Site fitters, pipe layers and small metal workshops cut steel pipe, angle, bar and stud to length many times a day, often a long way from a fixed bench saw. They need an abrasive cut-off saw that one person can carry from the van, set on the floor or a bench, and run from an ordinary earthed socket. They change from one stock size to another all day, so the work must be gripped and freed in seconds. When the user lets go, the wheel must rise clear of the work by itself. The saw lives among sparks, grit and rain-damp steel. A pull of 100 N on the cord must not reach the electrical connections.

The saw is to meet EN 62841 for transportable cut-off machines and take standard wheels. We are a power-tool maker with our own pressing, moulding, machining, painting and assembly. Our regular suppliers cover casting, forging, springs, rubber, heat treatment, plating, extrusion, electric motors and their parts, electronics and standard parts.

| Target or limit | Value |
|---|---|
| Yearly volume | 60,000 |
| Factory cost | 80 euros at most |
| Wheel (EN 12413, type 41) | 355 x 3 x 25.4 mm, rim speed 80 m/s at most |
| Clamping diameter on the wheel | 89 mm or more |
| Wheel guarded | 180 degrees or more |
| Supply | 230 V, 10 A socket |
| Pipe cut in one pass | 100 mm diameter |
| Opening for work | 150 mm or more |
| Mitres | to 45 degrees both ways, on 50 mm stock |
| Clamping force, by hand | 2,500 N |
| Push on the handle in the cut | 100 N |
| Push to lower the idle wheel | 40 N at most |
| Mass | 20 kg at most |
| Size packed for carrying, cord aside | 600 x 350 x 450 mm |

**Design reasoning**

**Getting 100 mm of cut out of a 355 mm wheel**

The wheel's radius is 177.5 mm, and whatever sits round the spindle is lost to the cut. So the drive decides the capacity.

An induction motor with a belt would be quiet, but a 2 kW one weighs about 15 kg, which leaves 5 kg for the rest of the saw. I take a universal motor: 2,000 W at 230 V is 8.7 A, or about 9.2 A at a usual power factor of 0.95, inside the socket's 10 A. It idles at 24,000 rpm, so it needs a reduction. Bevel gears would need shimming on every saw, so I use one parallel helical pair, 12 to 76 teeth. The wheel turns at 24,000 x 12 / 76 = 3,790 rpm, which is 70 m/s at the rim.

At module 1 the gear case with its screw bosses reaches 59 mm from the spindle and leaves 118 mm of wheel. Module 1.5 with the same walls would reach 79 mm and leave 99 mm, which fails. Module 1 is strong enough: at 4.5 Nm the tooth force is 4.5 / 0.0393 = 114 N on a 13 mm face, or about 40 MPa at the tooth root, against some 300 MPa for hardened steel. Both gears are hardened.

The spindle runs in a 6203 near the wheel and a 6000 at its tail. A 100 N push at the hand, 424 mm from the pivot, is about 190 N at the wheel, 226 mm from it. The wheel overhangs the 6203 by 26 mm and the bearings stand 36 mm apart, so the 6203 carries 190 x 62 / 36 = 330 N, which is little beside its static rating of about 4,700 N. The spindle sees 4.9 Nm there, or 10 MPa.

Two dished steel flanges of 92 mm grip the wheel. A sintered ring centres its bore, and flats on the spindle drive the flanges.

**A head that comes up by itself**

The arm hinges behind the work on a 16 mm shaft and swings 58 degrees. Raised, the wheel stands 55 mm clear of a 100 mm pipe against the fence. Lowered, it reaches 57 mm below the table and stays 19 mm off the floor.

A gas strut would have its seal in the grit. A pull spring acting 40 mm from the pivot would need 640 N and hang in the open. A torsion spring round the shaft needs no extra room. I estimate that the head's weight asks 3.2 Nm raised and 17.3 Nm lowered. Wire of 6.5 mm on a 35 mm mean diameter with 10.3 turns gives 206,000 x 6.5^4 / (64 x 35 x 10.3), or 0.28 Nm per degree, and about 0.27 with the legs. With 36 degrees of working preload it gives 9.8 Nm raised and 25.6 Nm lowered. The wire then sees 32 x 25,600 / (π x 6.5³) = 950 MPa, so it is high-grade spring wire, stress relieved and peened. Curvature raises that to about 1,100 MPa inside the coil, so the fatigue life is to be worked out.

An abrasive wheel breaks if it rocks sideways. A disc spring therefore presses the arm against a nylon washer, which takes up the side play and brakes the rising head. A gusset ties the fork's lugs against that force. A screw in the arm's tail stops the head at the top, and a slotted plate stops it at the bottom.

**Gripping and freeing the work in seconds**

A plain screw vise with 3 mm lead takes 57 turns for 170 mm. A cam clamp is fast but has little stroke. I keep the Tr16 x 3 screw and give it a half nut that flips up: slide the jaw to the work, drop the nut, tighten. About 8 Nm on the 120 mm handle, or 67 N at each end, should give 3,000 N: at a friction of 0.15 the thread takes 4.9 Nm and the shoulder 2.5 Nm.

That force acts 28 mm above a 2 mm table with slots in it. A 4 mm channel welded beneath carries it. Across the jaw slot the channel sees about 108 Nm and 80 MPa at its lower edge.

The fence is a 6 mm angle of S420MC steel on two M10 bolts. It turns about the front one, which stands on the vise's line, so a square cut puts no turning moment on it. The second bolt clamps an arc slot of 45 degrees each way. Spare holes at 35 mm pitch let the fence move back 70 mm for wide stock.

**The base: mass against cost**

A cast-iron shell of this size, 5 mm thick, weighs about 7 kg. A drawn pan in 2 mm sheet weighs about 3 kg, or 5 kg with the channel under it. Iron would add 2 kg to a saw that is carried by hand, and may crack if it is dropped. Cast aluminium would be lighter still, but it needs a large die and costs more metal per saw. The 80 euros decide for the pan, blanked, drawn, trimmed and pierced. Drawing asks for sloping walls (5 degrees), 30 mm corners and an 8 mm edge radius.

**How the rest is made**

At 60,000 a year, dies and moulds pay for themselves.

- Bracket, fence, jaw, deflector and rib come from progressive dies, each in one thickness with open bends.
- The guard is two drawn halves of 1.2 mm steel, welded in their lap. It covers about 212 degrees of the wheel. A cover over the wheel bolt swings aside once a wing screw is slackened.
- Arm, gear cover and nut stand are die-cast aluminium with draft and cored holes. Machining is kept to seats, joint faces, threads and a few drilled holes.
- The motor housing is glass-filled nylon. Four ribs inside grip the field. A nylon baffle leads the air into the fan and takes the motor leads past it.
- The handle is two PC-ABS halves, screwed together through a tang of the arm. They hold the switch, trigger, lock-off button and cord clamp.
- Shafts and pins are cold headed or turned. The pivot shaft, jaw pin, lock pin and pinion are hardened.

I buy the wheel, wound field, armature, brushes, bearings, switch, cord, chain and fasteners.

**Order of assembly**

Rib and bracket are welded to the base, the pivot holes are cut in line, and the whole is painted, with the earth screw's seat on the bracket masked. Feet, vise and fence follow. The spindle goes into the gear cover with its bearings and gear, and closes the greased case. The case screws also hold the guard. Then come rotor, baffle, motor housing and brushes, then the wired handle, then wheel and cover.

The head goes into the bracket tipped back, where the return spring is almost slack. The shaft is passed through and tightened, the earth wire is screwed on across the pivot, the head is drawn forward, and the rest screw is fitted. A run-in and an earth test finish the saw.

**Check against the brief**

- Wheel and rim speed: met, 355 x 3 x 25.4 mm at 70 m/s.
- Clamping diameter: met, 92 mm.
- Guard: met, 212 degrees.
- Supply: met by calculation, about 9.2 A. That is close to 10 A, so the full-load current is to be measured before the winding is fixed.
- Pipe: met, 100 mm with 118 mm of free wheel.
- Opening: met, 170 mm, or 240 mm with the fence moved back.
- Mitres: missed in part. The fence sets to 45 degrees both ways. With its long end to the rear, though, the 42 mm short end backs 40 mm stock only to 27 degrees. A packing board screwed to the fence backs 50 mm stock at 45 degrees. The saw must come with that board in steel, its thickness worked out for the full force. It must end short of the wheel at 45 degrees, and be marked to come off for any other angle, where it would stand in the wheel's path. From the spare holes, rearward mitres soon foul the depth stop.
- Clamping force: met by calculation for square cuts on low stock. At 45 degrees it is missed, as I expect the fence bolts to hold about 1,400 N. A pin through the fence into the base must hold the steeper mitres, with a hole for each usual angle; its size is to be worked out. Angles between the holes have only the bolts. A 100 mm pipe bears 50 mm up the fence, and the 69 mm of bend behind the jaw may have to carry it alone. A 5 mm fence in S235, which yields at 235 MPa, would see 2,500 x 47.5 x 6 / (69 x 5²) = 413 MPa there. The 6 mm fence in S420MC, which yields at 420, sees 2,500 x 47 x 6 / (69 x 6²) = 284 MPa. That is to be tested. The pipe also bears 22 mm above the screw. Unless the screw helps, this bends the jaw pin's 9.5 mm foot with 55 Nm, or 650 MPa, and the M8 thread below is thinner. Foot and thread, and the 10 mm slot that the foot runs in, must be resized before release. Larger pipe should get half the force.
- Push in the cut: met for spindle and bearings by calculation; the whole head is to be tested.
- Idle push: met by calculation. (25.6 - 17.3 + 3.4 of friction) / 0.42 m = 28 N, or 34 N with a spring 10% strong.
- Return: to be tested. A spring 10% weak leaves under 1 Nm over friction at mid-swing. I estimate that the head reaches its stop with about 3 J, or 5 J with a spring 10% strong, where tipping the saw takes about 6 J. If it hangs or tips, the preload or the disc spring must change.
- Cord pull: the cord is clamped in the handle; 100 N is to be tested.
- Sparks, grit and damp: bearings and switch are sealed, but the motor draws air through open slots. Its insulation and the finishes are to be tested in metal dust and damp.
- Mass: met, 16.7 kg before the steel board.
- Packed size: met, about 525 x 290 x 395 mm with the head chained down.
- Volume: suits the dies and moulds chosen.
- Gripping and freeing in seconds: the flip-up nut serves it; to be timed.
- EN 62841: to be tested on the whole saw.
- Cost: not costed. The pressed base, single gear stage and bought motor windings serve it, but the sum must be done before tools are ordered.

One more trade-off: the disc spring and pivot shaft alone could earth the base, which would save a flexing wire. But rust or grit can break that path later, and a damaged cord then makes the vise live. So an earth wire crosses the pivot, from an M4 screw in the arm to another in the bracket's far ear. It passes over the end of the pivot shaft, where the swing bends it but hardly pulls it. Its flexing life is to be tested, and every saw must pass the earth test at the vise.

The model that follows lacks the fence's pin, the board and the resized jaw pin with its slot, and must not be released without them.

design.py (build123d, millimetres) builds the pieces and their assembly, and ends with product, the parts list, where each made piece names the folder of its shop programs. Its other words: bodies: what moves as one, the first standing still; joins: how the copies of a body hold; joints: a tree, each at 0 in the pose drawn; after: joints that move first; holds_by: the pair that keeps a setting, or hand, or load; stops: copies that meet at the end of a range; loops: pins that close a linkage; couples: gears, screws, belts and cables; followers: pushed along until they touch; springs: their two ends; cables: drawn only; order: each copy with the way it comes from, and how far; show: about six seconds of the product at work; yearly: how many are made in a year; spec: the ratings, loads, sizes and flows of such a product; lead: screwed in along its way. Part 1 of 3:

FILE: design.py
"""Abrasive cut-off saw with a 355 mm wheel."""
import math
from functools import cache

from build123d import *


UP = (Align.CENTER, Align.CENTER, Align.MIN)
DOWN = (Align.CENTER, Align.CENTER, Align.MAX)
CUT, KEEP = Mode.SUBTRACT, Mode.INTERSECT

# Base
TABLE, BASE_L, BASE_W, BASE_T, BASE_DRAFT = 77, 458, 265, 2, 5
RIM, CORNER_R, EDGE_R, NOTCH_W, NOTCH_TOP = 8, 30, 8, 10, 19
SOLE, FOOT_H = 3, 14
PANELS = [(-108, 56, 182, 82, 6), (115, 74, 104, 42, 6), (10, -113, 324, 9, 4)]  # x, y, length, width, corner
PANEL_DEPTH = 1.2
WHEEL_Y, WHEEL_SLOT, WHEEL_SLOT_W = -97, (-195, 141), 12
JAW_SLOT_W = 10
TABLE_HOLES = [(152, 37, 6), (-175, -66, 4)]  # x, y, diameter
WRENCH_AT, WRENCH_HOLE = (195, 100), 22.6
RIB_L, RIB_W, RIB_H, RIB_STEP, RIB_WIDE = 424, 96, 25, 112, 90
BARB_Z, BARB_HOLE = 8.5, 5
CHAIN_SLOT = (16, 28, 14, 5)  # y, z, height, width in the front wall
WELD_NUTS = {6: (10, 5, 8, 0.75), 10: (17, 8, 12.5, 1.15)}  # DIN 929: flats, height, hole for the collar, its height

# Vise and fence
VISE_Y, VISE_Z, VISE_TRAVEL = -38, 105, 170
PLATE_T, PLATE_R, VISE_T, VISE_R = 4, 4, 5, 5
FENCE_X, FENCE_ENDS, FENCE_H, FENCE_FOOT, FENCE_T, FENCE_R = 15, (-42, 136), 59, (-31, 124), 6, 6
FENCE_PIVOT, FENCE_BORE, FENCE_PITCH, FENCE_SWING, FENCE_HOLE = 22, 10.5, 35, 45, (88, 30)
JAW_W, JAW_H, JAW_EAR_W, JAW_EAR_R, JAW_REACH, JAW_LIFT, JAW_SWIVEL = 76, 58, 48, 13, 22, 0.3, 103
JAW_PIN_D, JAW_PIN_HEAD, JAW_PIN_FOOT, JAW_PIN_STUD, JAW_HOLE, TIP_HOLE = 15, 18, 9.5, 16, 15.25, 8
SCREW_D, SCREW_LEAD, SCREW_ROOT, SCREW_FLANK = 16, 3, 12.5, 15  # trapezoidal Tr16 x 3
SCREW_L, SCREW_THREAD, SCREW_RELIEF, SCREW_TIP_D, SCREW_TIP_L = 231, 213, 5, 7.4, 21
STAND_X, STAND_L, STAND_W, STAND_T, STAND_GAP, STAND_WALL = -206, 32, 74, 6, 21.4, 4.8
STAND_SCREWS, STAND_RIB, CHEEK_DRAFT = [(3, -27), (3, 27)], (9, 36), 1.6
NUT_PIN_X, NUT_PIN_Z, STOP_PIN_RISE, NUT_PIN_D = -9, 12.5, 13.5, 5  # from the stand's middle and the screw's axis
NUT_W, NUT_BLOCK, NUT_TEETH, NUT_PLAY = 20, (11, 25.5), 9.5, 0.6
NUT_UNDERSIDE = [(NUT_TEETH, -6.5), (16.5, -8.4), (NUT_BLOCK[1], -9.9)]  # as deep as the teeth can still swing out
LEVER_L, LEVER_H, LEVER_DEPTH, LEVER_T, LEVER_PIN, LEVER_HOLE = 120, 20.2, 22, 2, 11, (-48, 8)
SCREW_PIN, SCREW_PIN_D = 6.5, 5

# Pivot
PIVOT_X, PIVOT_Y, PIVOT_Z, PIVOT_D, PIVOT_PLAY = 198, -15, 145, 16, 0.06
PIVOT_HEAD, PIVOT_HEAD_L, PIVOT_SOCKET, PIVOT_STUD, STUD_HOLE = 20, 9, (8, 5), 21, 10.1
PIVOT_SHIM, DISC_SPRING = (17, 30, 1.5), (16.3, 31.5, 0.8, 1.2)  # bore, outside, thickness, and the DIN 2093 disc's fitted height
BRACKET_X, BRACKET_W, BRACKET_H, EAR_R = 171, 126, 53, 21
DEFLECTOR_SCREW, DEFLECTOR_T, DEFLECTOR_W, DEFLECTOR_L = (210, 109), 1.6, 48, 80
DEFLECTOR_AT, DEFLECTOR_LEAN = (237, 80), 17
COIL_R, COIL_WIRE, COIL_PITCH, COIL_TURNS, COIL_Y = 17.5, 6.5, 6.7, 10, -50
COIL_LEGS, COIL_DIP, COIL_PRELOAD = (42, 80), 13, 42
SLEEVE_D, SLEEVE_BORE, SLEEVE_L = 25, 17, 86

# Head: x runs back from the spindle, y up, z toward the wheel from the arm's web
SWING, HEAD_Y, HINGE = 58, -30, (220, -52)
MODULE, HELIX, PINION_TEETH, GEAR_TEETH, SHIFT, BACKLASH = 1, 15, 12, 76, 0.25, 0.06
CENTRES = MODULE * (PINION_TEETH + GEAR_TEETH) / 2 / math.cos(math.radians(HELIX))
WEB, DRAFT, CAST_STOCK = 2, 1.5, 0.4  # half the web's thickness
CASE_THREAD, MOTOR_THREAD, SPIGOT_PLAY, LEAD_IN = 16, 15, 0.1, 0.5
CASE_R, CASE_WALL, CASE_TOP, LOBE_R, SPIGOT_D, SPIGOT_H, CASE_SCREW_R = 47, 4.5, 30, 16, 86, 2.5, 51
RING_R, RING_BORE, RING_FACE, RECESS_D, RECESS_FLOOR, MOTOR_SCREW_R = 58.5, 108, -33, 111.2, -27, 63
DUCT_R, DUCT_W, DUCT_WALL, DUCT_END, LEAD_Z, LEAD_SLEEVE = (46, 57), 13.2, 1.7, -3.6, -6.5, 7  # for the motor leads
FORK_X, LUG_T, HUB_D, HUB_FACE_R, HUB_GAP = 150, 6, 32, 20.5, 3
GUSSET_Y, GUSSET_T, GUSSET_L, GUSSET_ROOT = -49.5, 4.5, 56, 8
BEAM_KNEE = (104, -31)  # the beam's underside passes over square stock
TAIL_FACE, TAIL_T, TAIL_L, TAIL_SIDE, REST_DROP, REST_Z, REST_L = 1, 8, 44, -72.5, 36, -66, 40  # the stop of the raised head
LUGS = (35, -65)  # outer faces of the fork
TANG_SCREWS, EARTH = [(-80, 20), (-80, 86)], (-80, 62)
LUG_EARTH, LUG_EARTH_PAD, EAR_EARTH, EARTH_WASHER = (181, -1), 2, (-12, -48), (4.3, 9, 0.8)  # the wire across the pivot: its screw in the arm, and in the bracket as seen from the pivot
STOP_X, STOP_W, STOP_T, STOP_SCREWS, STOP_PAD = 162, 18, 3, (-36, -14), 3
LOCK_R, LOCK_D, LOCK_TRAVEL, LOCK_BOSS, LOCK_SEAT, LOCK_TIP = 27, 8, 6, -18, -10, 10.5
BEARINGS = {6000: (10, 26, 8), 6202: (15, 35, 11), 6203: (17, 40, 12)}  # bore, outside, width
TAIL_BEARING, NOSE_BEARING, FRONT_BEARING, REAR_BEARING = 1, 35, -13, -173  # lower faces
TAIL_FLOOR = TAIL_BEARING - 0.6  # the tail bearing floats, the nose bearing is held both ways
GEAR_Z, GEAR_W, GEAR_HUB, HUB_CHAMFER, PINION_Z, PINION_W, NECK_D = 12, 13, 28, 2, 11, 15, 10
KEY_W, KEY_L, KEY_DEPTH, KEY_HUB, KEY_Z = 5, 16, 3, 2.3, 23.5  # DIN 6885
COLLAR_D, NOSE_D, NOSE_FLATS, NOSE_L = 24, 20, 17, 16
FAN_Z, FAN_R, FAN_SEAT, FAN_HUB, ROTOR_SEAT, ARMATURE_Z = -16, 44, 16, 12, 14, -39
FIELD_Z, FIELD_L, FIELD_D, FIELD_BORE, FIELD_SCREW_R, POST_PILOT, COIL_HEAD, RIB_CRUSH = -55, 50, 95, 54, 35, 25, 14, 0.04
HOUSING_R, HOUSING_WALL, HOUSING_KNEE, HOUSING_END, END_R, END_EDGE, EAR_T, BAFFLE_T = 55.5, 3, -100, -179, 46.5, 4, 4, 2
FACET_Z, FACET_Y, FACET_R = -141, 42.5, 105  # the step, and the height and crown of the two flatter faces behind it
STATOR_TURN = -5  # housing, field and brushes, about the motor's axis
BRUSH_Z, COMMUTATOR_R, HOLDER_D, HOLDER_SEAT, HOLDER_TOP, CAP_D = -144, 16, 27, 33, 52, 22
BRUSH_END, HOLDER_NECK, HOLDER_FLATS, HOLDER_SCREW_R, HOLDER_SCREW_L, BOOT_T, BOOT_SQUEEZE = 43.2, 21, 13, 37, 22, 1.5, 0.2
WHEEL_D, WHEEL_T, WHEEL_BORE = 355, 3, 25.4  # EN 12413 type 41 wheel
FLANGE_D, FLANGE_T, FLANGE_DISH = 92, 3, 4
GUARD_R, GUARD_T, GUARD_FLAT, GUARD_OUT, GUARD_IN, GUARD_LAP = 186, 1.2, 108, 23, 18, (-1.5, 7.5)
GUARD_RIM, GUARD_EDGE, BAY_R, BAY_TOP, BAY_CORNER = 19, 9, 156, 108, 8
PAD_Y, PAD_KNEE, PAD_RISE = 118, 89, 1.6
GUARD_MOUTH = [(-186, -74), (-46, -17), (40, -3), (200, -36), (200, -200), (-186, -200)]
GUARD_LIP, LIP_AT = 8, 201.5
GUARD_EYE, GUARD_BAY, NOSE_HOLE, CASE_HOLE, PIVOT_HOLE = 64, 17, 54, 6.6, 6.2
COVER_R, DOME_R, DOME_H, COVER_PIVOT, COVER_LATCH = 97, 49, 17, (83, 29), (-78, -14)

# Handle: the grip's x runs back from the elbow, its y across the grip
ELBOW, GRIP_LEAN, HANDLE_HALF, HANDLE_WALL, HANDLE_BACK = (-226, 36), 29, 15.5, 2.5, -50
GRIP_ROWS = [(0, 27, 57, 16.5, 9), (34, 25, 62, 17, 12), (68, 23, 64, 17.5, 12), (102, 21, 62, 18, 11), (136, 18, 56, 18, 10), (170, 8, 42, 17.5, 10)]  # x, bottom, top, half width, edge radius
TRIGGER_PIVOT, TRIGGER_W, TRIGGER_PULL, TRIGGER_TOP, TRIGGER_SPRING, SILL = (133, 22), 14, 6, 19, 86, 13.5
SWITCH_AT, SWITCH_SIZE, SWITCH_HOLES = (113, 35.25), (30, 20, 20), [(-11, 5.5), (11, -5.5)]  # two-pole power tool switch
PLUNGER_X, PLUNGER_OUT, TERMINAL_PITCH, TERMINAL_H = 5.3, 2.8, (18, 10), 2.5
BUTTON_X, BUTTON_TOP, BUTTON_D, BUTTON_TRAVEL, BUTTON_PEG, BUTTON_FOOT = 143.5, 64, 16, 4, 33, 25
SMALL_SPRING = (6, 0.6, 14)  # outside, wire, fitted length
LOCK_SPRING = (10.8, 0.8, LOCK_SEAT - LOCK_BOSS + LOCK_TRAVEL)
CORD_D, CORD_Y, CORD_EXIT, CLAMP_X, CLAMP_SPAN, CLAMP_T, CAPACITOR_AT = 7.2, 126, -28, -48, 15, 5.5, (-80, 111)
HOOK_WIRE, HOOK_TAIL, HOOK_R, HOOK_L, HOOK_CURL, HOOK_LEAN = 2.5, 5.3, 4, 23.5, 170, 18.5
CHAIN_WIRE, CHAIN_W, CHAIN_PITCH = 2, 12.4, 21
CHAIN_AT = (-210, 20)
CHAIN_LINKS = [(196, 0, 0), (230, 47, 80), (70, 80, 35), (120, 82, 40), (200, 65, 40), (235, 0, 135), (195, 0, 45), (255, 0, 135),
               (230, 0, 45), (280, 0, 135), (240, 0, 45), (290, 0, 135), (255, 0, 45)]  # heading, dip, roll


def polar(r, angle, about=(0, 0)):
    return (about[0] + r * math.cos(math.radians(angle)), about[1] + r * math.sin(math.radians(angle)))


def heading_to(start, end):
    return math.degrees(math.atan2(end[1] - start[1], end[0] - start[0]))


def tan(angle):
    return math.tan(math.radians(angle))


def raised(back, up):
    """The point of the head that lies so far behind and above the pivot when the head is up."""
    return polar(up, SWING + 90, polar(back, SWING, HINGE))


def on_grip(x, y):
    return polar(y, GRIP_LEAN + 90, polar(x, GRIP_LEAN, ELBOW))


MOTOR_LEAN = 3 * 360 / GEAR_TEETH  # three teeth behind the top of the gear
MOTOR_AT = MOTOR_X, MOTOR_Y = polar(CENTRES, 90 - MOTOR_LEAN)
WHEEL_Z = HEAD_Y - WHEEL_Y
CASE_SCREWS = [polar(CASE_SCREW_R, a) for a in range(45, 360, 90)]
MOTOR_SCREWS = [polar(MOTOR_SCREW_R, a) for a in range(45, 360, 90)]
HANDLE_SCREWS = [on_grip(26, 44), on_grip(64, 46), (-120, 22), (-78, 134)]
FENCE_BOLTS = [(FENCE_X + FENCE_PIVOT + k * FENCE_PITCH, VISE_Y) for k in range(4)]
JAW_PIN_X = FENCE_X - JAW_REACH
DECK = BASE_T + PLATE_T  # table and rib
FIELD_TOP = FIELD_Z + COIL_HEAD
SCREW_SHOULDER = JAW_PIN_X - JAW_PIN_D / 2 - 1.6
FORK_MIDDLE = HEAD_Y - PIVOT_Y
EARS = [FORK_MIDDLE + s * (BRACKET_W / 2 - PLATE_T) for s in (1, -1)]  # inner faces of the bracket
HUBS = [EARS[0] - PIVOT_SHIM[2], EARS[1] + HUB_GAP]
COLLAR_TOP = WHEEL_Z - WHEEL_T / 2 - FLANGE_DISH - FLANGE_T
COIL_WRAP = 360 * COIL_TURNS + 180 - SWING - COIL_DIP
LEG_Z = HEAD_Y - COIL_Y - COIL_PITCH * COIL_WRAP / 360  # the spring's long leg in the fork
GRIP = Location((*ELBOW, 0), GRIP_LEAN)
HOOK = Location(HANDLE_SCREWS[0], GRIP_LEAN + HOOK_LEAN)


def outline(*corners):
    """A polygon through (x, y) or (x, y, corner radius)."""
    with BuildSketch() as sketch:
        turn = sum(a[0] * b[1] - a[1] * b[0] for a, b in zip(corners, corners[1:] + corners[:1]))
        Polygon(*[c[:2] for c in corners][:: 1 if turn > 0 else -1], align=None)
        for corner in corners:
            if len(corner) > 2:
                fillet(sketch.vertices().sort_by_distance((*corner[:2], 0))[0], corner[2])
    return sketch.sketch


def disc(r, at=(0, 0)):
    return Face(Wire.make_circle(r)).moved(Location(at))


def box(x0, y0, x1, y1):
    return outline((x0, y0), (x1, y0), (x1, y1), (x0, y1))


def prism(shape, z0, z1, draft=0, round_end=0):
    """The shape from z0 to z1, narrowing by the draft, with the edge at z1 rounded."""
    with BuildPart() as body:
        for face in shape.faces():
            face = face if face.normal_at().Z * (z1 - z0) > 0 else -face
            extrude(face.moved(Pos(0, 0, z0)), abs(z1 - z0), taper=draft)
        if round_end:
            fillet(body.edges().group_by(Axis.Z)[-1 if z1 > z0 else 0], round_end)
    return body.part


def turned(*corners):
    """A body of revolution about z through (radius, z)."""
    with BuildPart() as body:
        with BuildSketch(Plane.XZ):
            add(outline(*corners))
        revolve(axis=Axis.Z)
    return body.part


def dish(corners, inset):
    """The solid under a pressed profile (radius, z, corner radius), or under a sheet of that thickness."""
    with BuildPart() as body:
        with BuildSketch(Plane.XZ):
            add(outline(*corners, *[(-c[0], *c[1:]) for c in corners[::-1]]))
            if inset:
                offset(amount=-inset)
            split(bisect_by=Plane.YZ)
        revolve(axis=Axis.Z)
    return body.part


def channel(width, depth, t, r):
    """Section of a bent channel: the web's outside lies on x = 0, the legs point to +x."""
    return outline((depth, -width / 2), (0, -width / 2, r + t), (0, width / 2, r + t), (depth, width / 2),
                   (depth, width / 2 - t), (t, width / 2 - t, r), (t, t - width / 2, r), (depth, t - width / 2))


# ---- Base ----

def base_form(inset):
    side, spread = inset / math.cos(math.radians(BASE_DRAFT)), (RIM + 5 + inset) * tan(BASE_DRAFT)
    with BuildPart() as pan:
        with BuildSketch(Plane.XY.offset(-5 - inset)):
            RectangleRounded(BASE_L + 2 * (spread - side), BASE_W + 2 * (spread - side), CORNER_R + spread - side)
        extrude(amount=TABLE + 5, taper=BASE_DRAFT)
        fillet(pan.edges().group_by(Axis.Z)[-1], EDGE_R - inset)
        grow = inset * tan(15)
        with BuildSketch(Plane.XY.offset(TABLE - inset)):
            for x, y, length, width, r in PANELS:
                with Locations((x, y)):
                    RectangleRounded(length + 2 * grow, width + 2 * grow, r + grow)
        extrude(amount=-PANEL_DEPTH, taper=60, mode=CUT)
    return pan.part


def base_holes():
    """Round holes of the table: x, y, diameter."""
    return [*[(x, y, 11) for x, y in FENCE_BOLTS], *[(STAND_X + x, VISE_Y + y, 9) for x, y in STAND_SCREWS], *TABLE_HOLES, (*CHAIN_AT, 6.6), (*WRENCH_AT, WRENCH_HOLE)]


def base_slots():
    """Slots of the table: from x, to x, y, width."""
    return [(*WHEEL_SLOT, WHEEL_Y, WHEEL_SLOT_W), (JAW_PIN_X - VISE_TRAVEL - 6, JAW_PIN_X + 6, VISE_Y, JAW_SLOT_W)]


FRONT_CORNERS = [Location((CORNER_R - BASE_L / 2, s * (BASE_W / 2 - CORNER_R), 0), 135 - 45 * s) for s in (-1, 1)]
BARB = Rot(0, 0, 45) * Location((CORNER_R - BASE_T, 0, BARB_Z), (0, 90, 0))  # in a corner, pointing outward


def make_base():
    inner_l, inner_w = BASE_L - 2 * CORNER_R, BASE_W - 2 * CORNER_R
    with BuildPart() as base:
        add(base_form(0))
        add(base_form(BASE_T), mode=CUT)
        Box(2 * BASE_L, 2 * BASE_W, 10, align=DOWN, mode=CUT)
        with Locations((-BASE_L / 2, 0)):
            Box(BASE_L, 2 * BASE_W, SOLE, align=UP, mode=CUT)  # the front corners stand in the feet
        Box(inner_l, 2 * BASE_W, RIM, align=UP, mode=CUT)
        Box(2 * BASE_L, inner_w, RIM, align=UP, mode=CUT)
        with GridLocations(inner_l - NOTCH_W, 0, 2, 1):
            Box(NOTCH_W, 2 * BASE_W, NOTCH_TOP, align=UP, mode=CUT)
        with GridLocations(0, inner_w - NOTCH_W, 1, 2):
            Box(2 * BASE_L, NOTCH_W, NOTCH_TOP, align=UP, mode=CUT)
        with BuildSketch(Plane.XY.offset(TABLE)):
            for x, y, d in base_holes():
                with Locations((x, y)):
                    Circle(d / 2)
            for x0, x1, y, width in base_slots():
                with Locations(((x0 + x1) / 2, y)):
                    SlotOverall(x1 - x0, width)
        extrude(amount=-3 * BASE_T, mode=CUT)
        with BuildSketch(Plane.YZ.offset(-BASE_L / 2)):
            with Locations(CHAIN_SLOT[:2]):
                SlotOverall(*CHAIN_SLOT[2:], rotation=90)
        extrude(amount=10, mode=CUT)
        with Locations(*[corner * BARB for corner in FRONT_CORNERS]):  # for the barbs of the feet
            Cylinder(BARB_HOLE / 2, 4 * BASE_T, mode=CUT)
    return base.part


def make_rib():
    """The channel under the table that carries the vise's thrust, wider at the back for the depth stop."""
    end, half, bend = RIB_L / 2, RIB_W / 2, PLATE_T + PLATE_R
    with BuildPart() as rib:
        for x0, x1, far in ((-end, RIB_STEP, half), (RIB_STEP, end, RIB_WIDE)):
            with BuildSketch(Plane.YZ.offset(x0)):
                with Locations(Location(((far - half) / 2, 0), -90)):
                    add(channel(far + half, RIB_H, PLATE_T, PLATE_R))
            extrude(amount=x1 - x0)
        relief = outline((RIB_STEP - 8, half - bend - 3, 3), (RIB_STEP + 2, half - bend - 3, 3), (RIB_STEP + 2, 2 * RIB_WIDE), (RIB_STEP - 8, 2 * RIB_WIDE))
        add(prism(relief, 0, -RIB_H), mode=CUT)
        with BuildSketch():
            for x, y, d in base_holes():
                if abs(y - VISE_Y) < half:
                    with Locations((x, y - VISE_Y)):
                        Circle((WELD_NUTS[10][2] if (x, y) in FENCE_BOLTS else max(d, PLATE_T + 1)) / 2)
            x0, x1, _, width = base_slots()[1]
            with Locations(((x0 + x1) / 2, 0)):
                SlotOverall(x1 - x0 + 1, width + 1)
        extrude(amount=-PLATE_T, mode=CUT)
    return rib.part


FOOT_R = [CORNER_R + (RIM - z) * tan(BASE_DRAFT) for z in (SOLE, FOOT_H)]


def foot_groove():
    """It takes the corner of the base; a barb enters the hole there."""
    low, high = FOOT_R
    with BuildPart() as slot:
        with BuildSketch(Plane.XZ):
            add(outline((low - BASE_T, SOLE), (low, SOLE), (low - 2.5 * tan(BASE_DRAFT), SOLE + 2.5), (low - 2.5 * tan(BASE_DRAFT), FOOT_H), (high - BASE_T, FOOT_H)))
        revolve(axis=Axis.Z, revolution_arc=90)
        with Locations(BARB):
            Cylinder(BARB_HOLE / 2 - 0.3, 1.6, mode=CUT)
    return slot.part


def make_foot():
    low, high = FOOT_R
    with BuildPart() as foot:
        with BuildSketch(Plane.XZ.rotated((0, 0, -9))):
            add(outline((high - 5, 0, 1), (low + 3.5, 0, 1.5), (low + 4.5, 7, 4), (high + 2.5, FOOT_H, 1.5), (high - 5, FOOT_H, 1)))
        revolve(axis=Axis.Z, revolution_arc=108)
        add(foot_groove(), mode=CUT)
    return foot.part

def make_bracket():
    reach, rise, bend = PIVOT_X - BRACKET_X, PIVOT_Z - TABLE, PLATE_T + PLATE_R
    leg = polar(COIL_R + COIL_WIRE / 2, 270 + COIL_DIP, (reach, rise))
    with BuildPart() as bracket:
        add(prism(channel(BRACKET_W, 2 * reach, PLATE_T, PLATE_R), 0, rise + EAR_R))
        with BuildSketch(Plane.XZ):
            add(outline((0, 0), (reach + 20, 0, 2), (reach + 23, BRACKET_H, 20), (reach + EAR_R, rise + EAR_R, 19), (bend, rise + EAR_R, 20), (bend, BRACKET_H), (0, BRACKET_H)))
            with Locations((reach, rise)):
                Circle(STUD_HOLE / 2, mode=CUT)
            with Locations((reach - 5, rise - 21)):
                Circle(4, mode=CUT)
        extrude(amount=BRACKET_W, both=True, mode=KEEP)
        with BuildSketch(Plane.XZ):  # the far ear carries the head of the pivot shaft
            with Locations((reach, rise)):
                Circle(PIVOT_HEAD / 2)
            with Locations((reach + EAR_EARTH[0], rise + EAR_EARTH[1])):
                Circle(2)  # M4, for the earth wire
        extrude(amount=-BRACKET_W, mode=CUT)
        with BuildSketch(Plane.YZ):  # notch for the spring's short leg
            with Locations((COIL_Y - PIVOT_Y, leg[1] - leg[0] * tan(COIL_DIP))):
                RectangleRounded(14, 30, 2.5, align=(Align.CENTER, Align.MIN))
        extrude(amount=PLATE_T, mode=CUT)
        with Locations(Plane.XZ.offset(BRACKET_W / 2)):
            with Locations((DEFLECTOR_SCREW[0] - BRACKET_X, DEFLECTOR_SCREW[1] - TABLE)):
                Cylinder(WELD_NUTS[6][2] / 2, 2 * PLATE_T, mode=CUT)
    return bracket.part

def deflector_screw():
    return polar(math.dist(DEFLECTOR_SCREW, DEFLECTOR_AT), heading_to(DEFLECTOR_AT, DEFLECTOR_SCREW) - DEFLECTOR_LEAN)


def make_deflector():
    """The plate's back lies on x = 0 and runs up along y; the tab lies on z = 0."""
    t, screw = DEFLECTOR_T, deflector_screw()
    with BuildPart() as deflector:
        with BuildSketch(Plane.XZ):
            with Locations(Location((0, DEFLECTOR_W / 2), 180)):
                add(channel(DEFLECTOR_W, 32, t, t))
        extrude(amount=-DEFLECTOR_L)
        waste = outline((-2 * t, 48), (-2 * t, 90), (-40, 90), (-40, -10), (-2 * t, -10), (-2 * t, 0), (-14, 0, 2), (-28, 19, 6), (-30, 48, 9))
        add(prism(waste, 0, 2 * t), mode=CUT)
        waste = outline((-2 * t, DEFLECTOR_L), (-2 * t, 90), (-40, 90), (-40, 0), (-13, 0), (-13, DEFLECTOR_L - 7, 3)) + disc(7.5, screw)  # room for the screwdriver
        add(prism(waste, DEFLECTOR_W - 2 * t, DEFLECTOR_W), mode=CUT)
        with Locations(screw):
            Cylinder(3.3, 2 * t, mode=CUT)
    return deflector.part


# ---- Fence and vise ----

def make_fence():
    bend, (y0, y1), (f0, f1), edge = FENCE_T + FENCE_R, FENCE_ENDS, FENCE_FOOT, FENCE_PITCH + 14
    with BuildPart() as fence:
        with BuildSketch(Plane.YZ):
            add(outline((y0, 0, 2), (f0 - 6.2, 0, 2), (f0 - 6.2, bend + 3, 2.5), (f0, bend + 3, 2.5), (f0, bend), (f1, bend), (f1, bend + 3, 2.5), (f1 + 6.2, bend + 3, 2.5), (f1 + 6.2, 0, 2),
                        (y1, 0, 2), (y1, FENCE_H - 10, 4), (y1 - 11, FENCE_H, 4), (y0 + 11, FENCE_H, 4), (y0, FENCE_H - 10, 4)))
            with Locations(FENCE_HOLE):  # for a packing board, which also backs stock to 50 mm when the long end is swung to the rear
                Circle(4.5, mode=CUT)
        extrude(amount=FENCE_T)
        with BuildSketch(Plane.XZ.offset(-f0)):
            with Locations((bend, bend)):
                Circle(bend)
                Circle(FENCE_R, mode=CUT)
            Rectangle(bend, bend, align=Align.MIN, mode=KEEP)
        extrude(amount=f0 - f1)
        with BuildSketch():
            low, high = (polar(edge, a, (FENCE_PIVOT, 0)) for a in (-52, 52))
            add(outline((bend, f0), (19, f0, 3), (23, low[1], 3), low, high, (26, f1, 6), (bend, f1)))
            with BuildLine():
                RadiusArc(high, low, edge)
                Line(low, high)
            make_face()
            with Locations((FENCE_PIVOT, 0)):
                Circle(FENCE_BORE / 2, mode=CUT)
            with BuildLine(mode=Mode.PRIVATE):
                swing = CenterArc((FENCE_PIVOT, 0), FENCE_PITCH, -FENCE_SWING, 2 * FENCE_SWING)
            SlotArc(swing, 10.2, mode=CUT)
        extrude(amount=FENCE_T)
    return fence.part


def make_jaw():
    """The face lies on x = 0, the ears point to +x."""
    bend, ear, wing = VISE_T + VISE_R, JAW_EAR_W / 2, JAW_EAR_W / 2 + 5.2
    with BuildPart() as jaw:
        with BuildSketch(Plane.XZ):
            add(channel(JAW_H, JAW_REACH + JAW_EAR_R, VISE_T, VISE_R))
        extrude(amount=ear, both=True)
        with BuildSketch():
            nose = polar(JAW_EAR_R, 50, (JAW_REACH, 0))
            add(outline((0, -ear), (bend + 1, -ear), (nose[0], -nose[1]), nose, (bend + 1, ear), (0, ear)))
            with Locations((JAW_REACH, 0)):
                Circle(JAW_EAR_R)
                Circle(JAW_HOLE / 2, mode=CUT)
        extrude(amount=JAW_H, both=True, mode=KEEP)
        with BuildSketch(Plane.YZ):
            top, root = JAW_H / 2 - 1, JAW_H / 2 - bend - 3
            half = [(ear, root, 2.5), (wing, root, 2.5), (wing, top, 2), (JAW_W / 2, top, 5)]
            add(outline((ear, root + 3), *half, *[(y, -z, r) for y, z, r in half[::-1]], (ear, -root - 3), (0, -root - 3), (0, root + 3)))
            mirror(about=Plane.YZ)
        extrude(amount=VISE_T)
    return jaw.part


JAW_PIN_DROP = DECK + 0.6  # the foot slides in the slot with its nut tight


def jaw_pin_profile(stud=8):
    r, foot, top, end = JAW_PIN_D / 2, JAW_PIN_FOOT / 2, JAW_LIFT + JAW_H + 0.4, -JAW_PIN_DROP - JAW_PIN_STUD
    return [(0, end), (stud / 2 - 0.5, end), (stud / 2, end + 0.5), (stud / 2, -JAW_PIN_DROP), (foot, -JAW_PIN_DROP), (foot, 0), (r - 0.5, 0), (r, 0.5), (r, top),
            (JAW_PIN_HEAD / 2, top), (JAW_PIN_HEAD / 2, top + 2), (JAW_PIN_HEAD / 2 - 1, top + 3), (0, top + 3)]


def groove(d, z0, z1):
    return prism(disc(d) - disc(d / 2), z0, z1)


def make_jaw_pin():
    with BuildPart() as pin:
        add(turned(*jaw_pin_profile()))
        with Locations((0, 0, VISE_Z - TABLE)):
            Cylinder(TIP_HOLE / 2, 2 * JAW_PIN_D, rotation=(0, 90, 0), mode=CUT)
    return pin.part


SCREW_GROOVE = (6, JAW_PIN_D + 2.6, JAW_PIN_D + 3.35)  # DIN 6799; the clip stays free when tall stock tilts the jaw
THREAD_START = -2


def thread_turn(r0, r1, narrow=0):
    """One turn of the screw's groove between two radii, right-handed, from z = 0 on +x."""
    w0, w1 = (SCREW_LEAD / 4 + (r - SCREW_D / 2 + SCREW_LEAD / 4) * tan(SCREW_FLANK) for r in (r0, r1))
    with BuildPart() as turn:
        with BuildLine():
            Helix(SCREW_LEAD, SCREW_LEAD, SCREW_D / 2)
        with BuildSketch(Plane.XZ):
            add(outline((r0, -w0), (r1, -w1), (r1, w1 - narrow), (r0, w0 - narrow)))
        sweep(is_frenet=True)
    return turn.part


def make_vise_screw():
    """The shoulder lies on z = 0, the tip points to +z."""
    r, root, tip, relief = SCREW_D / 2, SCREW_ROOT / 2, SCREW_TIP_D / 2, -SCREW_THREAD - SCREW_RELIEF
    with BuildPart() as screw:
        add(turned((0, -SCREW_L), (r - 1, -SCREW_L), (r, 1 - SCREW_L), (r, relief), (root - 0.1, relief), (root - 0.1, -SCREW_THREAD), (r, -SCREW_THREAD),
                   (r, -1), (r - 1, 0), (tip, 0), (tip, SCREW_TIP_L - 0.5), (tip - 0.5, SCREW_TIP_L), (0, SCREW_TIP_L)))
        add(groove(*SCREW_GROOVE), mode=CUT)
        with Locations((0, 0, SCREW_PIN - SCREW_L)):
            Cylinder(SCREW_PIN_D / 2, 2 * SCREW_D, rotation=(90, 0, 0), mode=CUT)
        turn = thread_turn(root, r + 0.3)
        with Locations(*[(0, 0, THREAD_START - k * SCREW_LEAD) for k in range(-1, SCREW_THREAD // SCREW_LEAD + 1)]):
            add(turn, mode=CUT)
    return screw.part


def make_vise_handle():
    """The web's outside lies on x = 0; y runs along it."""
    with BuildPart() as handle:
        with BuildSketch(Plane.XZ):
            add(channel(LEVER_H, LEVER_DEPTH, LEVER_T, LEVER_T))
        extrude(amount=LEVER_L / 2, both=True)
        with BuildSketch():
            add(outline((0, -LEVER_L / 2), (7, -LEVER_L / 2, 2), (LEVER_DEPTH, 0, 25), (7, LEVER_L / 2, 2), (0, LEVER_L / 2)))
            with Locations((LEVER_PIN, 0)):
                Circle(SCREW_PIN_D / 2, mode=CUT)
        extrude(amount=LEVER_H, both=True, mode=KEEP)
        with Locations((0, LEVER_HOLE[0])):
            Cylinder(LEVER_HOLE[1] / 2, 3 * LEVER_T, rotation=(0, 90, 0), mode=CUT)
    return handle.part


STAND_PINS = [(NUT_PIN_X, VISE_Z - TABLE + NUT_PIN_Z + rise) for rise in (0, STOP_PIN_RISE)]


def stand_hollow():
    """Cored from below, up to the wall of the saddle."""
    axis = VISE_Z - TABLE
    with BuildPart() as hollow:
        with BuildSketch():
            RectangleRounded(STAND_L - 6, STAND_GAP + 5, 3)
        extrude(amount=axis - 6.5, taper=2)
        with Locations((0, 0, axis)):
            Cylinder(SCREW_D / 2 + 3.2, STAND_L, rotation=(0, 90, 0), mode=CUT)
    return hollow.part


def stand_casting():
    axis, half, top = VISE_Z - TABLE, STAND_L / 2, STAND_PINS[1][1] + 8
    gap = lambda z: STAND_GAP / 2 + (z - STAND_PINS[0][1]) * tan(CHEEK_DRAFT)  # the wave washers take up the draft
    with BuildPart() as stand:
        with BuildSketch():
            RectangleRounded(STAND_L, STAND_GAP + 2 * STAND_WALL + 2, 3)
        extrude(amount=top + 1, taper=1)
        with BuildSketch():  # a rib up the rear edge of each cheek
            with Locations((half - STAND_RIB[0] / 2, 0)):
                RectangleRounded(*STAND_RIB, 1.5)
        extrude(amount=top + 1, taper=1)
        with BuildSketch(Plane.XZ):
            add(outline((-half - 1, 0), (half + 1, 0), (half + 1, axis + 14), (0, axis + 14, 4), (-1, top, 6.5), (1.5 - half, top, 7), (-half - 1, top - 30)))
        extrude(amount=STAND_W, both=True, mode=KEEP)
        with BuildSketch(Plane.YZ):  # saddle for the screw, open to the top for the nut
            add(outline((-gap(top + 1), top + 1), (-gap(axis - 2), axis - 2, 1), (gap(axis - 2), axis - 2, 1), (gap(top + 1), top + 1)))
            with Locations((0, axis)):
                Circle(SCREW_D / 2 + 0.1)
        extrude(amount=STAND_L, both=True, mode=CUT)
        with BuildSketch():
            RectangleRounded(STAND_L - 2, STAND_W, 9)
        extrude(amount=STAND_T, taper=3)
        add(stand_hollow(), mode=CUT)
        for at in STAND_SCREWS:
            add(prism(disc(4.7, at), STAND_T, 0, 4), mode=CUT)
    return stand.part


def make_nut_stand():
    with BuildPart() as stand:
        add(stand_casting())
        with BuildSketch(Plane.XZ):
            with Locations(*STAND_PINS):
                Circle(NUT_PIN_D / 2)
        extrude(amount=STAND_W, both=True, mode=CUT)
    return stand.part


NUT_X = STAND_X + NUT_PIN_X
NUT_LIFT = round(math.degrees(math.asin((NUT_BLOCK[0] - NUT_PIN_D / 2) / STOP_PIN_RISE)), 1)


def nut_casting():
    """About its hinge pin; x runs along the vise screw. The teeth near the hinge are shallower, to swing out."""
    pin, (x0, x1) = NUT_PIN_D / 2, NUT_BLOCK
    with BuildPart() as nut:
        with BuildSketch(Plane.XZ):
            add(outline((-4.4, -4.2, 4.2), (NUT_TEETH, -4.2), *NUT_UNDERSIDE, (x1, 14.5, 1), (x0, 14.5, 1), (x0, 6, 2), (-pin, 6, 2),
                        (-pin, 31, 1.5), (-7, 31, 1.5), (-7, 5), (-4.4, 1)))
        extrude(amount=NUT_W / 2, both=True)
        with BuildPart(mode=Mode.PRIVATE) as room:  # the screw's shape, with play to swing out
            with Locations((0, 0, NUT_X - SCREW_SHOULDER + x1 / 2)):
                Cylinder(SCREW_D / 2 + 0.15, x1 + 2)
            turn, first = thread_turn(SCREW_ROOT / 2 + 0.35, SCREW_D / 2 + 0.4, NUT_PLAY), round((SCREW_SHOULDER - NUT_X - x1) / SCREW_LEAD) - 2
            with Locations(*[(0, 0, THREAD_START + 0.05 - k * SCREW_LEAD) for k in range(first, first + 9)]):
                add(turn, mode=CUT)
        add(room.part.moved(Location((SCREW_SHOULDER - NUT_X, 0, -NUT_PIN_Z), (0, 90, 0)) * Rot(0, 0, 90)) - Solid.make_box(NUT_TEETH + 5, 30, 30, Plane((-5, -15, -25))), mode=CUT)
    return nut.part


def make_flip_nut():
    return nut_casting() - Cylinder(NUT_PIN_D / 2 + 0.1, NUT_W, rotation=(90, 0, 0))


# ---- Pivot ----

PIVOT_L = EARS[0] - HUBS[1] + DISC_SPRING[3]


def pivot_shaft_profile(stud=10):
    """The shoulder lies on z = 0."""
    r, head, end = (PIVOT_D - PIVOT_PLAY) / 2, (PIVOT_HEAD - PIVOT_PLAY) / 2, PIVOT_L + PIVOT_HEAD_L
    return [(0, -PIVOT_STUD), (stud / 2 - 0.7, -PIVOT_STUD), (stud / 2, 0.7 - PIVOT_STUD), (stud / 2, 0), (r - 0.7, 0), (r, 0.7), (r, PIVOT_L), (head, PIVOT_L), (head, end - 0.7), (head - 0.7, end), (0, end)]


def make_pivot_shaft():
    """Its nut draws the shoulder to the near ear; its head then squeezes the disc spring, which takes up the side play and brakes the rising head."""
    with BuildPart() as shaft:
        add(turned(*pivot_shaft_profile()))
        with BuildSketch(Plane.XY.offset(PIVOT_L + PIVOT_HEAD_L)):
            RegularPolygon(PIVOT_SOCKET[0] / 2, 6, major_radius=False)
        extrude(amount=-PIVOT_SOCKET[1], mode=CUT)
    return shaft.part


def make_spring_sleeve():
    return prism(disc(SLEEVE_D / 2) - disc(SLEEVE_BORE / 2), 0, SLEEVE_L)


def make_return_spring():
    """Wound from -x toward -z; the short leg comes in along -y."""
    with BuildPart() as spring:
        with BuildLine():
            coil = Helix(COIL_PITCH, COIL_PITCH * COIL_WRAP / 360, COIL_R, direction=(0, 0, -1), lefthand=True)
        ends = [Plane(coil @ k, z_dir=coil % k) * disc(COIL_WIRE / 2) for k in (0, 1)]
        sweep(ends[0], coil, is_frenet=True)
        for k, length in enumerate((-COIL_LEGS[0], COIL_LEGS[1])):
            extrude(ends[k], length, dir=((coil % k).X, (coil % k).Y, 0))
    return spring.part


STOP_TIP = HINGE[1] - (PIVOT_Z - TABLE)


def make_stop_plate():
    with BuildPart() as plate:
        with BuildSketch():
            add(outline((-STOP_W / 2, STOP_TIP, 2), (STOP_W / 2, STOP_TIP, 2), (STOP_W / 2, 12, 8), (-STOP_W / 2, 12, 8)))
            with Locations((0, STOP_SCREWS[0] - 3)):  # at full depth the slot's end bears on a screw; lower for shallow cuts
                SlotOverall(43, 6.6, rotation=90, align=(Align.MIN, Align.CENTER), mode=CUT)
        extrude(amount=STOP_T)
    return plate.part


# ---- Arm and gears ----

def fork_gap():
    """What the slide forms between the two lugs."""
    near, far = LUGS[0] - LUG_T, LUGS[1] + LUG_T
    with BuildPart() as gap:
        with BuildSketch(Plane.XZ):
            add(outline((FORK_X, near - 1.2, 2), (FORK_X + 120, near + 0.9), (FORK_X + 120, far - 0.9), (FORK_X, far + 1.2, 2)))
        extrude(amount=120, both=True)
    return gap.part


def fork_gusset():
    """It ties both lugs to the beam's underside, so that the fork stands up to the disc spring."""
    near, far, end = LUGS[0] - LUG_T / 2, LUGS[1] + LUG_T / 2, FORK_X + GUSSET_L
    with BuildPart() as gusset:
        with BuildSketch(Plane.YZ.offset(FORK_X - 1)):
            with Locations((GUSSET_Y, FORK_MIDDLE)):
                Rectangle(GUSSET_T, near - far)
        extrude(amount=GUSSET_L, taper=1)
        with BuildSketch(Plane.XZ):
            add(outline((end, near), (FORK_X + GUSSET_ROOT, FORK_MIDDLE, 20), (end, far)))
        extrude(amount=120, both=True, mode=CUT)
    return gusset.part


def motor_side_cores():
    """For the motor shaft, the lock pin and the bosses of the case screws."""
    return [prism(disc(11.8, MOTOR_AT), -WEB - 1, WEB, 4), prism(disc(LOCK_D / 2 - 0.4, (0, -LOCK_R)), LOCK_SEAT, WEB, 2),
            prism(disc(LOCK_D / 2 + LEAD_IN, (0, -LOCK_R)), LOCK_SEAT, LOCK_SEAT + 2, 30), *[prism(disc(3.6, at), -WEB, CASE_TOP - CASE_THREAD, 1) for at in CASE_SCREWS]]


def gear_side_cores():
    """For the bosses of the motor screws; a wall stays between them and the threads, and keeps the grease in."""
    return [prism(disc(3.4, at), WEB, RING_FACE + MOTOR_THREAD + 4, 1.5) for at in motor_side(MOTOR_SCREWS)]


def lead_in(d, at, z, way):
    """The chamfer at the mouth of a seat that runs this way along z."""
    return prism(disc(d / 2 + LEAD_IN, at), z, z + 2 * way * LEAD_IN, 45)


def motor_side(points):
    return [(x + MOTOR_X, y + MOTOR_Y) for x, y in points]

@cache
def arm_casting():
    """The arm with its gear case and fan ring, before machining."""
    beam = outline((15, BEAM_KNEE[1]), BEAM_KNEE, (FORK_X + 1, -56), (FORK_X + 1, 20), (45, 86), (10, 40))
    bays = outline((18.5, BEAM_KNEE[1] + 6.2), (BEAM_KNEE[0] + 1.6, BEAM_KNEE[1] + 6.2), (FORK_X - 6, -45.2), (FORK_X - 6, 17.2), (46.5, 77.9), (18.5, 41)) - box(100, -60, 107.5, 60)
    (x, y), front, back = HINGE, TAIL_FACE, TAIL_FACE + TAIL_T
    lug = outline((FORK_X - 3, y), (x - 18, y - 8), (x - 10, y - 19, 14), (x + 19, y - 19, 18), (x + 19, y + 8, 20), (x + 10, -4, 12), (FORK_X - 3, 18))
    tail = outline(raised(-14, -12), (*raised(front, -27), 6), (*raised(front, -TAIL_L), 3), (*raised(back, -TAIL_L), 3), (*raised(back, -37), 6), (*raised(17, -24), 10), raised(22, -4))
    hollow = outline(raised(-6, -10), (*raised(8, -31), 2), (*raised(13, -23), 4), raised(18, -2))
    with BuildPart() as arm:
        for height, near, drum in ((LUGS[0], CASE_TOP - 4, disc(CASE_R)), (LUGS[1], RING_FACE + 8, disc(RING_R + 2, MOTOR_AT))):
            with BuildPart(mode=Mode.PRIVATE) as side:
                add(prism(beam, 0, height, 1))
                with BuildSketch(mode=Mode.PRIVATE) as pockets:
                    add(bays - drum)
                    offset(amount=2.5)
                add(prism(pockets.sketch, height, math.copysign(WEB, height), 1.2), mode=CUT)
                with BuildSketch(Plane.XZ):
                    add(outline((-5, near), (65, near), (FORK_X - 12, height), (FORK_X - 12, 1.1 * height), (-5, 1.1 * height)))
                extrude(amount=100, both=True, mode=CUT)
            add(side.part)
            add(prism(lug, height - math.copysign(LUG_T + 4, height), height, 2))
        for face, end in zip(LUGS, HUBS):
            add(prism(disc(HUB_D / 2, HINGE), face, end + math.copysign(CAST_STOCK, face), 1))
            add(prism(disc(PIVOT_D / 2 - 0.5, HINGE), end + math.copysign(CAST_STOCK, face), face - math.copysign(LUG_T + 4, face), 2), mode=CUT)
        relief = [prism(hollow, TAIL_SIDE, LUGS[1], 3), prism(disc(REST_DROP - 7, HINGE), TAIL_SIDE, LUGS[1], 68)]
        add(prism(tail - disc(PIVOT_D / 2 + 4, HINGE), LUGS[1] + LUG_T + 1, TAIL_SIDE, DRAFT) - relief)  # two ribs rise from the hub to the pad of the rest screw
        for y in STOP_SCREWS:
            add(prism(disc(7, (STOP_X, y)), LUGS[1], LUGS[1] - STOP_PAD, 5))
        add(fork_gap(), mode=CUT)
        add(fork_gusset())
        top, face, lean = CASE_TOP + 0.5, RING_FACE - 0.5, CASE_TOP * tan(1)  # stock on both joint faces
        for r, at in ((CASE_R, (0, 0)), (LOBE_R, MOTOR_AT), *[(6, at) for at in CASE_SCREWS]):
            add(prism(disc(r + lean, at), 0, top, 1))
        add(prism(outline((0, 0), (8, 6), (0, 6)).moved(Location(polar(3.5, 0, CASE_SCREWS[3]))), 0, CASE_TOP - 5, 1))  # blends the boss into the beam
        add(prism(disc(RING_R + lean, MOTOR_AT), 0, face, 1))
        for angle in range(45, 360, 90):
            boss = outline((-7, -5 - lean), (5 + lean, -5 - lean, 5.4), (5 + lean, 5 + lean, 5.4), (-7, 5 + lean))
            add(prism(boss.moved(Location(polar(MOTOR_SCREW_R, angle, MOTOR_AT), angle)), 0, face, 1))
        with BuildSketch():  # web, with the tang that the handle clamps
            add([disc(CASE_R + 1.5), disc(RING_R + 1.5, MOTOR_AT), outline((-20, 8), (-60, 8), (-92, 12, 8), (-92, 97, 8), (-10, 97))])
            with Locations(*CASE_SCREWS, *motor_side(MOTOR_SCREWS)):
                Circle(7.5)
        extrude(amount=WEB, both=True)
        for r, at in ((CASE_R, (0, 0)), (LOBE_R, MOTOR_AT)):
            add(prism(disc(r - CASE_WALL, at), top, WEB, DRAFT, 1.2), mode=CUT)
        add(prism(disc(RING_BORE / 2, MOTOR_AT), face, -WEB, 1.2, 1.5), mode=CUT)
        add(prism(disc(RECESS_D / 2 - 0.4, MOTOR_AT), face, RECESS_FLOOR - 0.4, 3), mode=CUT)
        for angle, width, floor in [(a, 6, FAN_Z + 2) for a in (*range(60, 121, 15), 198, 212, 240)] + [(180, DUCT_W + 0.8, -WEB - 1)]:  # air outlets, and the window that the baffle's duct fills
            window = outline((-7, -width / 2), (5, -width / 2), (5, width / 2), (-7, width / 2))
            add(prism(window.moved(Location(polar(RING_R - 1, angle, MOTOR_AT), angle)), face, floor, 2), mode=CUT)
        add(prism(disc(17), WEB, TAIL_BEARING + 8, 2))
        add(prism(disc(12.6), TAIL_BEARING + 8, TAIL_FLOOR + CAST_STOCK, 3), mode=CUT)
        add(prism(disc(10), TAIL_BEARING + 1, TAIL_BEARING - 1, 5), mode=CUT)
        add(prism(disc(22, MOTOR_AT), -WEB, FRONT_BEARING, 2))
        add(prism(disc(17.1, MOTOR_AT), FRONT_BEARING, -WEB - 0.4, 2.5), mode=CUT)
        add(prism(disc(9.5, (0, -LOCK_R)), -WEB, LOCK_BOSS, 2))
        add(prism(disc(6.2, (0, -LOCK_R)), LOCK_BOSS, LOCK_SEAT, 3), mode=CUT)
        add(prism(disc(5, EARTH), -WEB, -WEB - 4, 4))
        add(prism(disc(5, LUG_EARTH), LUGS[1], LUGS[1] - LUG_EARTH_PAD, 4))
        cored = [(2.4, at, top, CASE_TOP - CASE_THREAD, 1.2) for at in CASE_SCREWS] + [(2.05, at, face, RING_FACE + MOTOR_THREAD - 3, 1.2) for at in motor_side(MOTOR_SCREWS)]
        cored += [(2.3, (STOP_X, y), LUGS[1] - STOP_PAD, LUGS[1] + 10, 2) for y in STOP_SCREWS] + [(4.05, at, 0, s * WEB, -3) for at in TANG_SCREWS for s in (-1, 1)]
        add(motor_side_cores() + gear_side_cores() + [prism(disc(r, at), *span) for r, at, *span in cored], mode=CUT)
    return arm.part


def make_arm():
    with BuildPart() as arm:
        add(arm_casting())
        add(prism(disc(CASE_R + 20), CASE_TOP, CASE_TOP + 1), mode=CUT)
        add(prism(disc(RING_R + 10, MOTOR_AT), RING_FACE, RING_FACE - 1), mode=CUT)
        for end in HUBS:
            add(prism(disc(HUB_FACE_R, HINGE), end, end + math.copysign(HUB_GAP, end)), mode=CUT)
        add([lead_in(BEARINGS[6000][1], (0, 0), TAIL_BEARING + 8, -1), lead_in(BEARINGS[6202][1], MOTOR_AT, FRONT_BEARING, 1)], mode=CUT)
        holes = [(SPIGOT_D, (0, 0), CASE_TOP, CASE_TOP - SPIGOT_H - 0.5), (RECESS_D, MOTOR_AT, RING_FACE, RECESS_FLOOR),
                 (BEARINGS[6000][1], (0, 0), CASE_TOP, TAIL_FLOOR), (BEARINGS[6202][1], MOTOR_AT, RING_FACE, -WEB),
                 (PIVOT_D, HINGE, *HUBS), (LOCK_D, (0, -LOCK_R), WEB, LOCK_SEAT), (4, EARTH, WEB, -WEB - 4), (4, LUG_EARTH, LUGS[1] - LUG_EARTH_PAD, LUGS[1] + 10)]
        holes += [(6, at, CASE_TOP, CASE_TOP - CASE_THREAD) for at in CASE_SCREWS] + [(5, at, RING_FACE, RING_FACE + MOTOR_THREAD) for at in motor_side(MOTOR_SCREWS)]
        holes += [(6, (STOP_X, y), LUGS[1] - STOP_PAD, LUGS[1] + 10) for y in STOP_SCREWS]
        for d, at, z0, z1 in holes:
            add(prism(disc(d / 2, at), z0, z1), mode=CUT)
        with Locations((FORK_X, *LEG_HOLE[:2])):
            Cylinder(LEG_HOLE[2] / 2, 20, rotation=(0, 90, 0), mode=CUT)
        with Locations(REST):
            Cylinder(4, REST_L, mode=CUT)  # M8
    return arm.part


REST = Location((*raised(TAIL_FACE, -REST_DROP), REST_Z), SWING) * Rot(0, 90, 0)  # on the face of the tail, pointing back
LEG_HOLE = (HINGE[1] + COIL_R + COIL_WIRE / 2 - 4, LEG_Z, 8)  # y, z, diameter
GUARD_SEAT = WHEEL_Z - GUARD_IN - CASE_TOP
COVER_SEAT, COVER_MOUTH = NOSE_BEARING + BEARINGS[6203][2] - CASE_TOP, -1.5
BORE_GROOVE = (42.5, NOSE_BEARING - CASE_TOP - 1.8, NOSE_BEARING - CASE_TOP + 0.05)  # DIN 472


def cover_hollows():
    return [prism(disc(19.75), COVER_MOUTH, COVER_SEAT - CAST_STOCK, 2), prism(disc(COLLAR_D / 2 + 1), COVER_SEAT - 1, COVER_SEAT + 3, 4),
            *[prism(disc(4, at), -CAST_STOCK, GUARD_SEAT, 2.2) for at in CASE_SCREWS]]


def cover_casting():
    """The gear cover before machining, about its joint face."""
    with BuildPart() as cover:
        with BuildSketch(Plane.XY.offset(-CAST_STOCK)):
            add([disc(CASE_R), disc(LOBE_R, MOTOR_AT), *[disc(7, at) for at in CASE_SCREWS], box(-6, -CASE_R, 6, 0)])  # with a pad for the gate
        extrude(amount=3)
        add(prism(disc(SPIGOT_D / 2 + CAST_STOCK) - disc(SPIGOT_D / 2 - 3), -CAST_STOCK, -SPIGOT_H))
        add([prism(disc(24), -CAST_STOCK, COVER_MOUTH), prism(disc(24.5), 2, COVER_SEAT + 3, DRAFT, 1.5)])
        for at in CASE_SCREWS:
            add(prism(disc(6.5, at), 2, GUARD_SEAT, DRAFT))
        for angle in range(45, 360, 90):
            add(prism(outline((22, -2), (CASE_SCREW_R - 4, -2), (CASE_SCREW_R - 4, 2), (22, 2)).moved(Rot(0, 0, angle)), 2, GUARD_SEAT - 5, 2))
        add(cover_hollows(), mode=CUT)
    return cover.part


def make_gear_cover():
    with BuildPart() as cover:
        add(cover_casting())
        add(prism(disc(2 * CASE_R) - disc((SPIGOT_D - SPIGOT_PLAY) / 2), 0, -SPIGOT_H), mode=CUT)
        add([prism(disc(BEARINGS[6203][1] / 2), COVER_MOUTH, COVER_SEAT), lead_in(BEARINGS[6203][1], (0, 0), COVER_MOUTH, 1)], mode=CUT)
        add(prism(disc(BORE_GROOVE[0] / 2), *BORE_GROOVE[1:]), mode=CUT)
    return cover.part


def pitch_radius(count):
    return MODULE * count / 2 / math.cos(math.radians(HELIX))


def teeth(count, shift, width, hand):
    """A helical involute wheel from z = 0, with a tooth on +x there."""
    pitch, pressure = pitch_radius(count), math.atan(tan(20) / math.cos(math.radians(HELIX)))
    base, root, tip = pitch * math.cos(pressure), pitch + MODULE * (shift - 1.25), pitch + MODULE * (shift + 1)
    involute = lambda a: math.tan(a) - a
    half = lambda r: math.degrees(math.pi / 2 / count + (shift * MODULE * math.tan(pressure) - BACKLASH / 2) / pitch + involute(pressure) - involute(math.acos(min(base / r, 1))))
    radii = [root + (tip - root) * k / 4 for k in range(5)]
    with BuildSketch() as section:
        with BuildLine():
            for angle in (k * 360 / count for k in range(count)):
                Spline(*[polar(r, angle - half(r)) for r in radii])
                RadiusArc(polar(tip, angle - half(tip)), polar(tip, angle + half(tip)), -tip)
                Spline(*[polar(r, angle + half(r)) for r in radii[::-1]])
                RadiusArc(polar(root, angle + half(root)), polar(root, angle + 360 / count - half(root)), -root)
        make_face()
    return Solid.extrude_linear_with_rotation(section.face(), (0, 0, 0), (0, 0, width), hand * math.degrees(width * tan(HELIX) / pitch))


def make_gear():
    bore, length = BEARINGS[6203][0] / 2, NOSE_BEARING - GEAR_Z
    with BuildPart() as gear:
        add(teeth(GEAR_TEETH, -SHIFT, GEAR_W, -1))
        Cylinder(GEAR_HUB / 2, length, align=UP)
        chamfer(gear.edges().group_by(Axis.Z)[-1], HUB_CHAMFER)  # it bears on the inner ring only
        with BuildSketch():
            Circle(bore)
            Rectangle(bore + KEY_HUB, KEY_W, align=(Align.MIN, Align.CENTER))
            with PolarLocations(LOCK_R, 4):
                Circle(LOCK_D / 2 + 0.5)  # for the spindle lock
        extrude(amount=length, mode=CUT)
    return gear.part


CIRCLIP_GROOVE = (16.2, GEAR_Z - 1.1, GEAR_Z)  # DIN 471
BOLT_DEPTH, SPINDLE_FLATS = 23, NOSE_FLATS - 0.1


def spindle_profile():
    tail, gear, seat, collar, nose, step, top = 5.003, 8.495, 8.503, COLLAR_D / 2, NOSE_D / 2 - 0.02, TAIL_BEARING + 8, NOSE_BEARING + 12  # bearing seats k5, the gear's h6
    return [(0, TAIL_BEARING), (tail - 0.5, TAIL_BEARING), (tail, TAIL_BEARING + 0.5), (tail, step), (7, step), (7, step + 0.4), (gear - LEAD_IN, step + 0.4), (gear, step + 0.4 + LEAD_IN),
            (gear, NOSE_BEARING), (seat, NOSE_BEARING), (seat, top), (collar, top), (collar, COLLAR_TOP), (nose, COLLAR_TOP), (nose, COLLAR_TOP + NOSE_L - 0.5), (nose - 0.5, COLLAR_TOP + NOSE_L), (0, COLLAR_TOP + NOSE_L)]
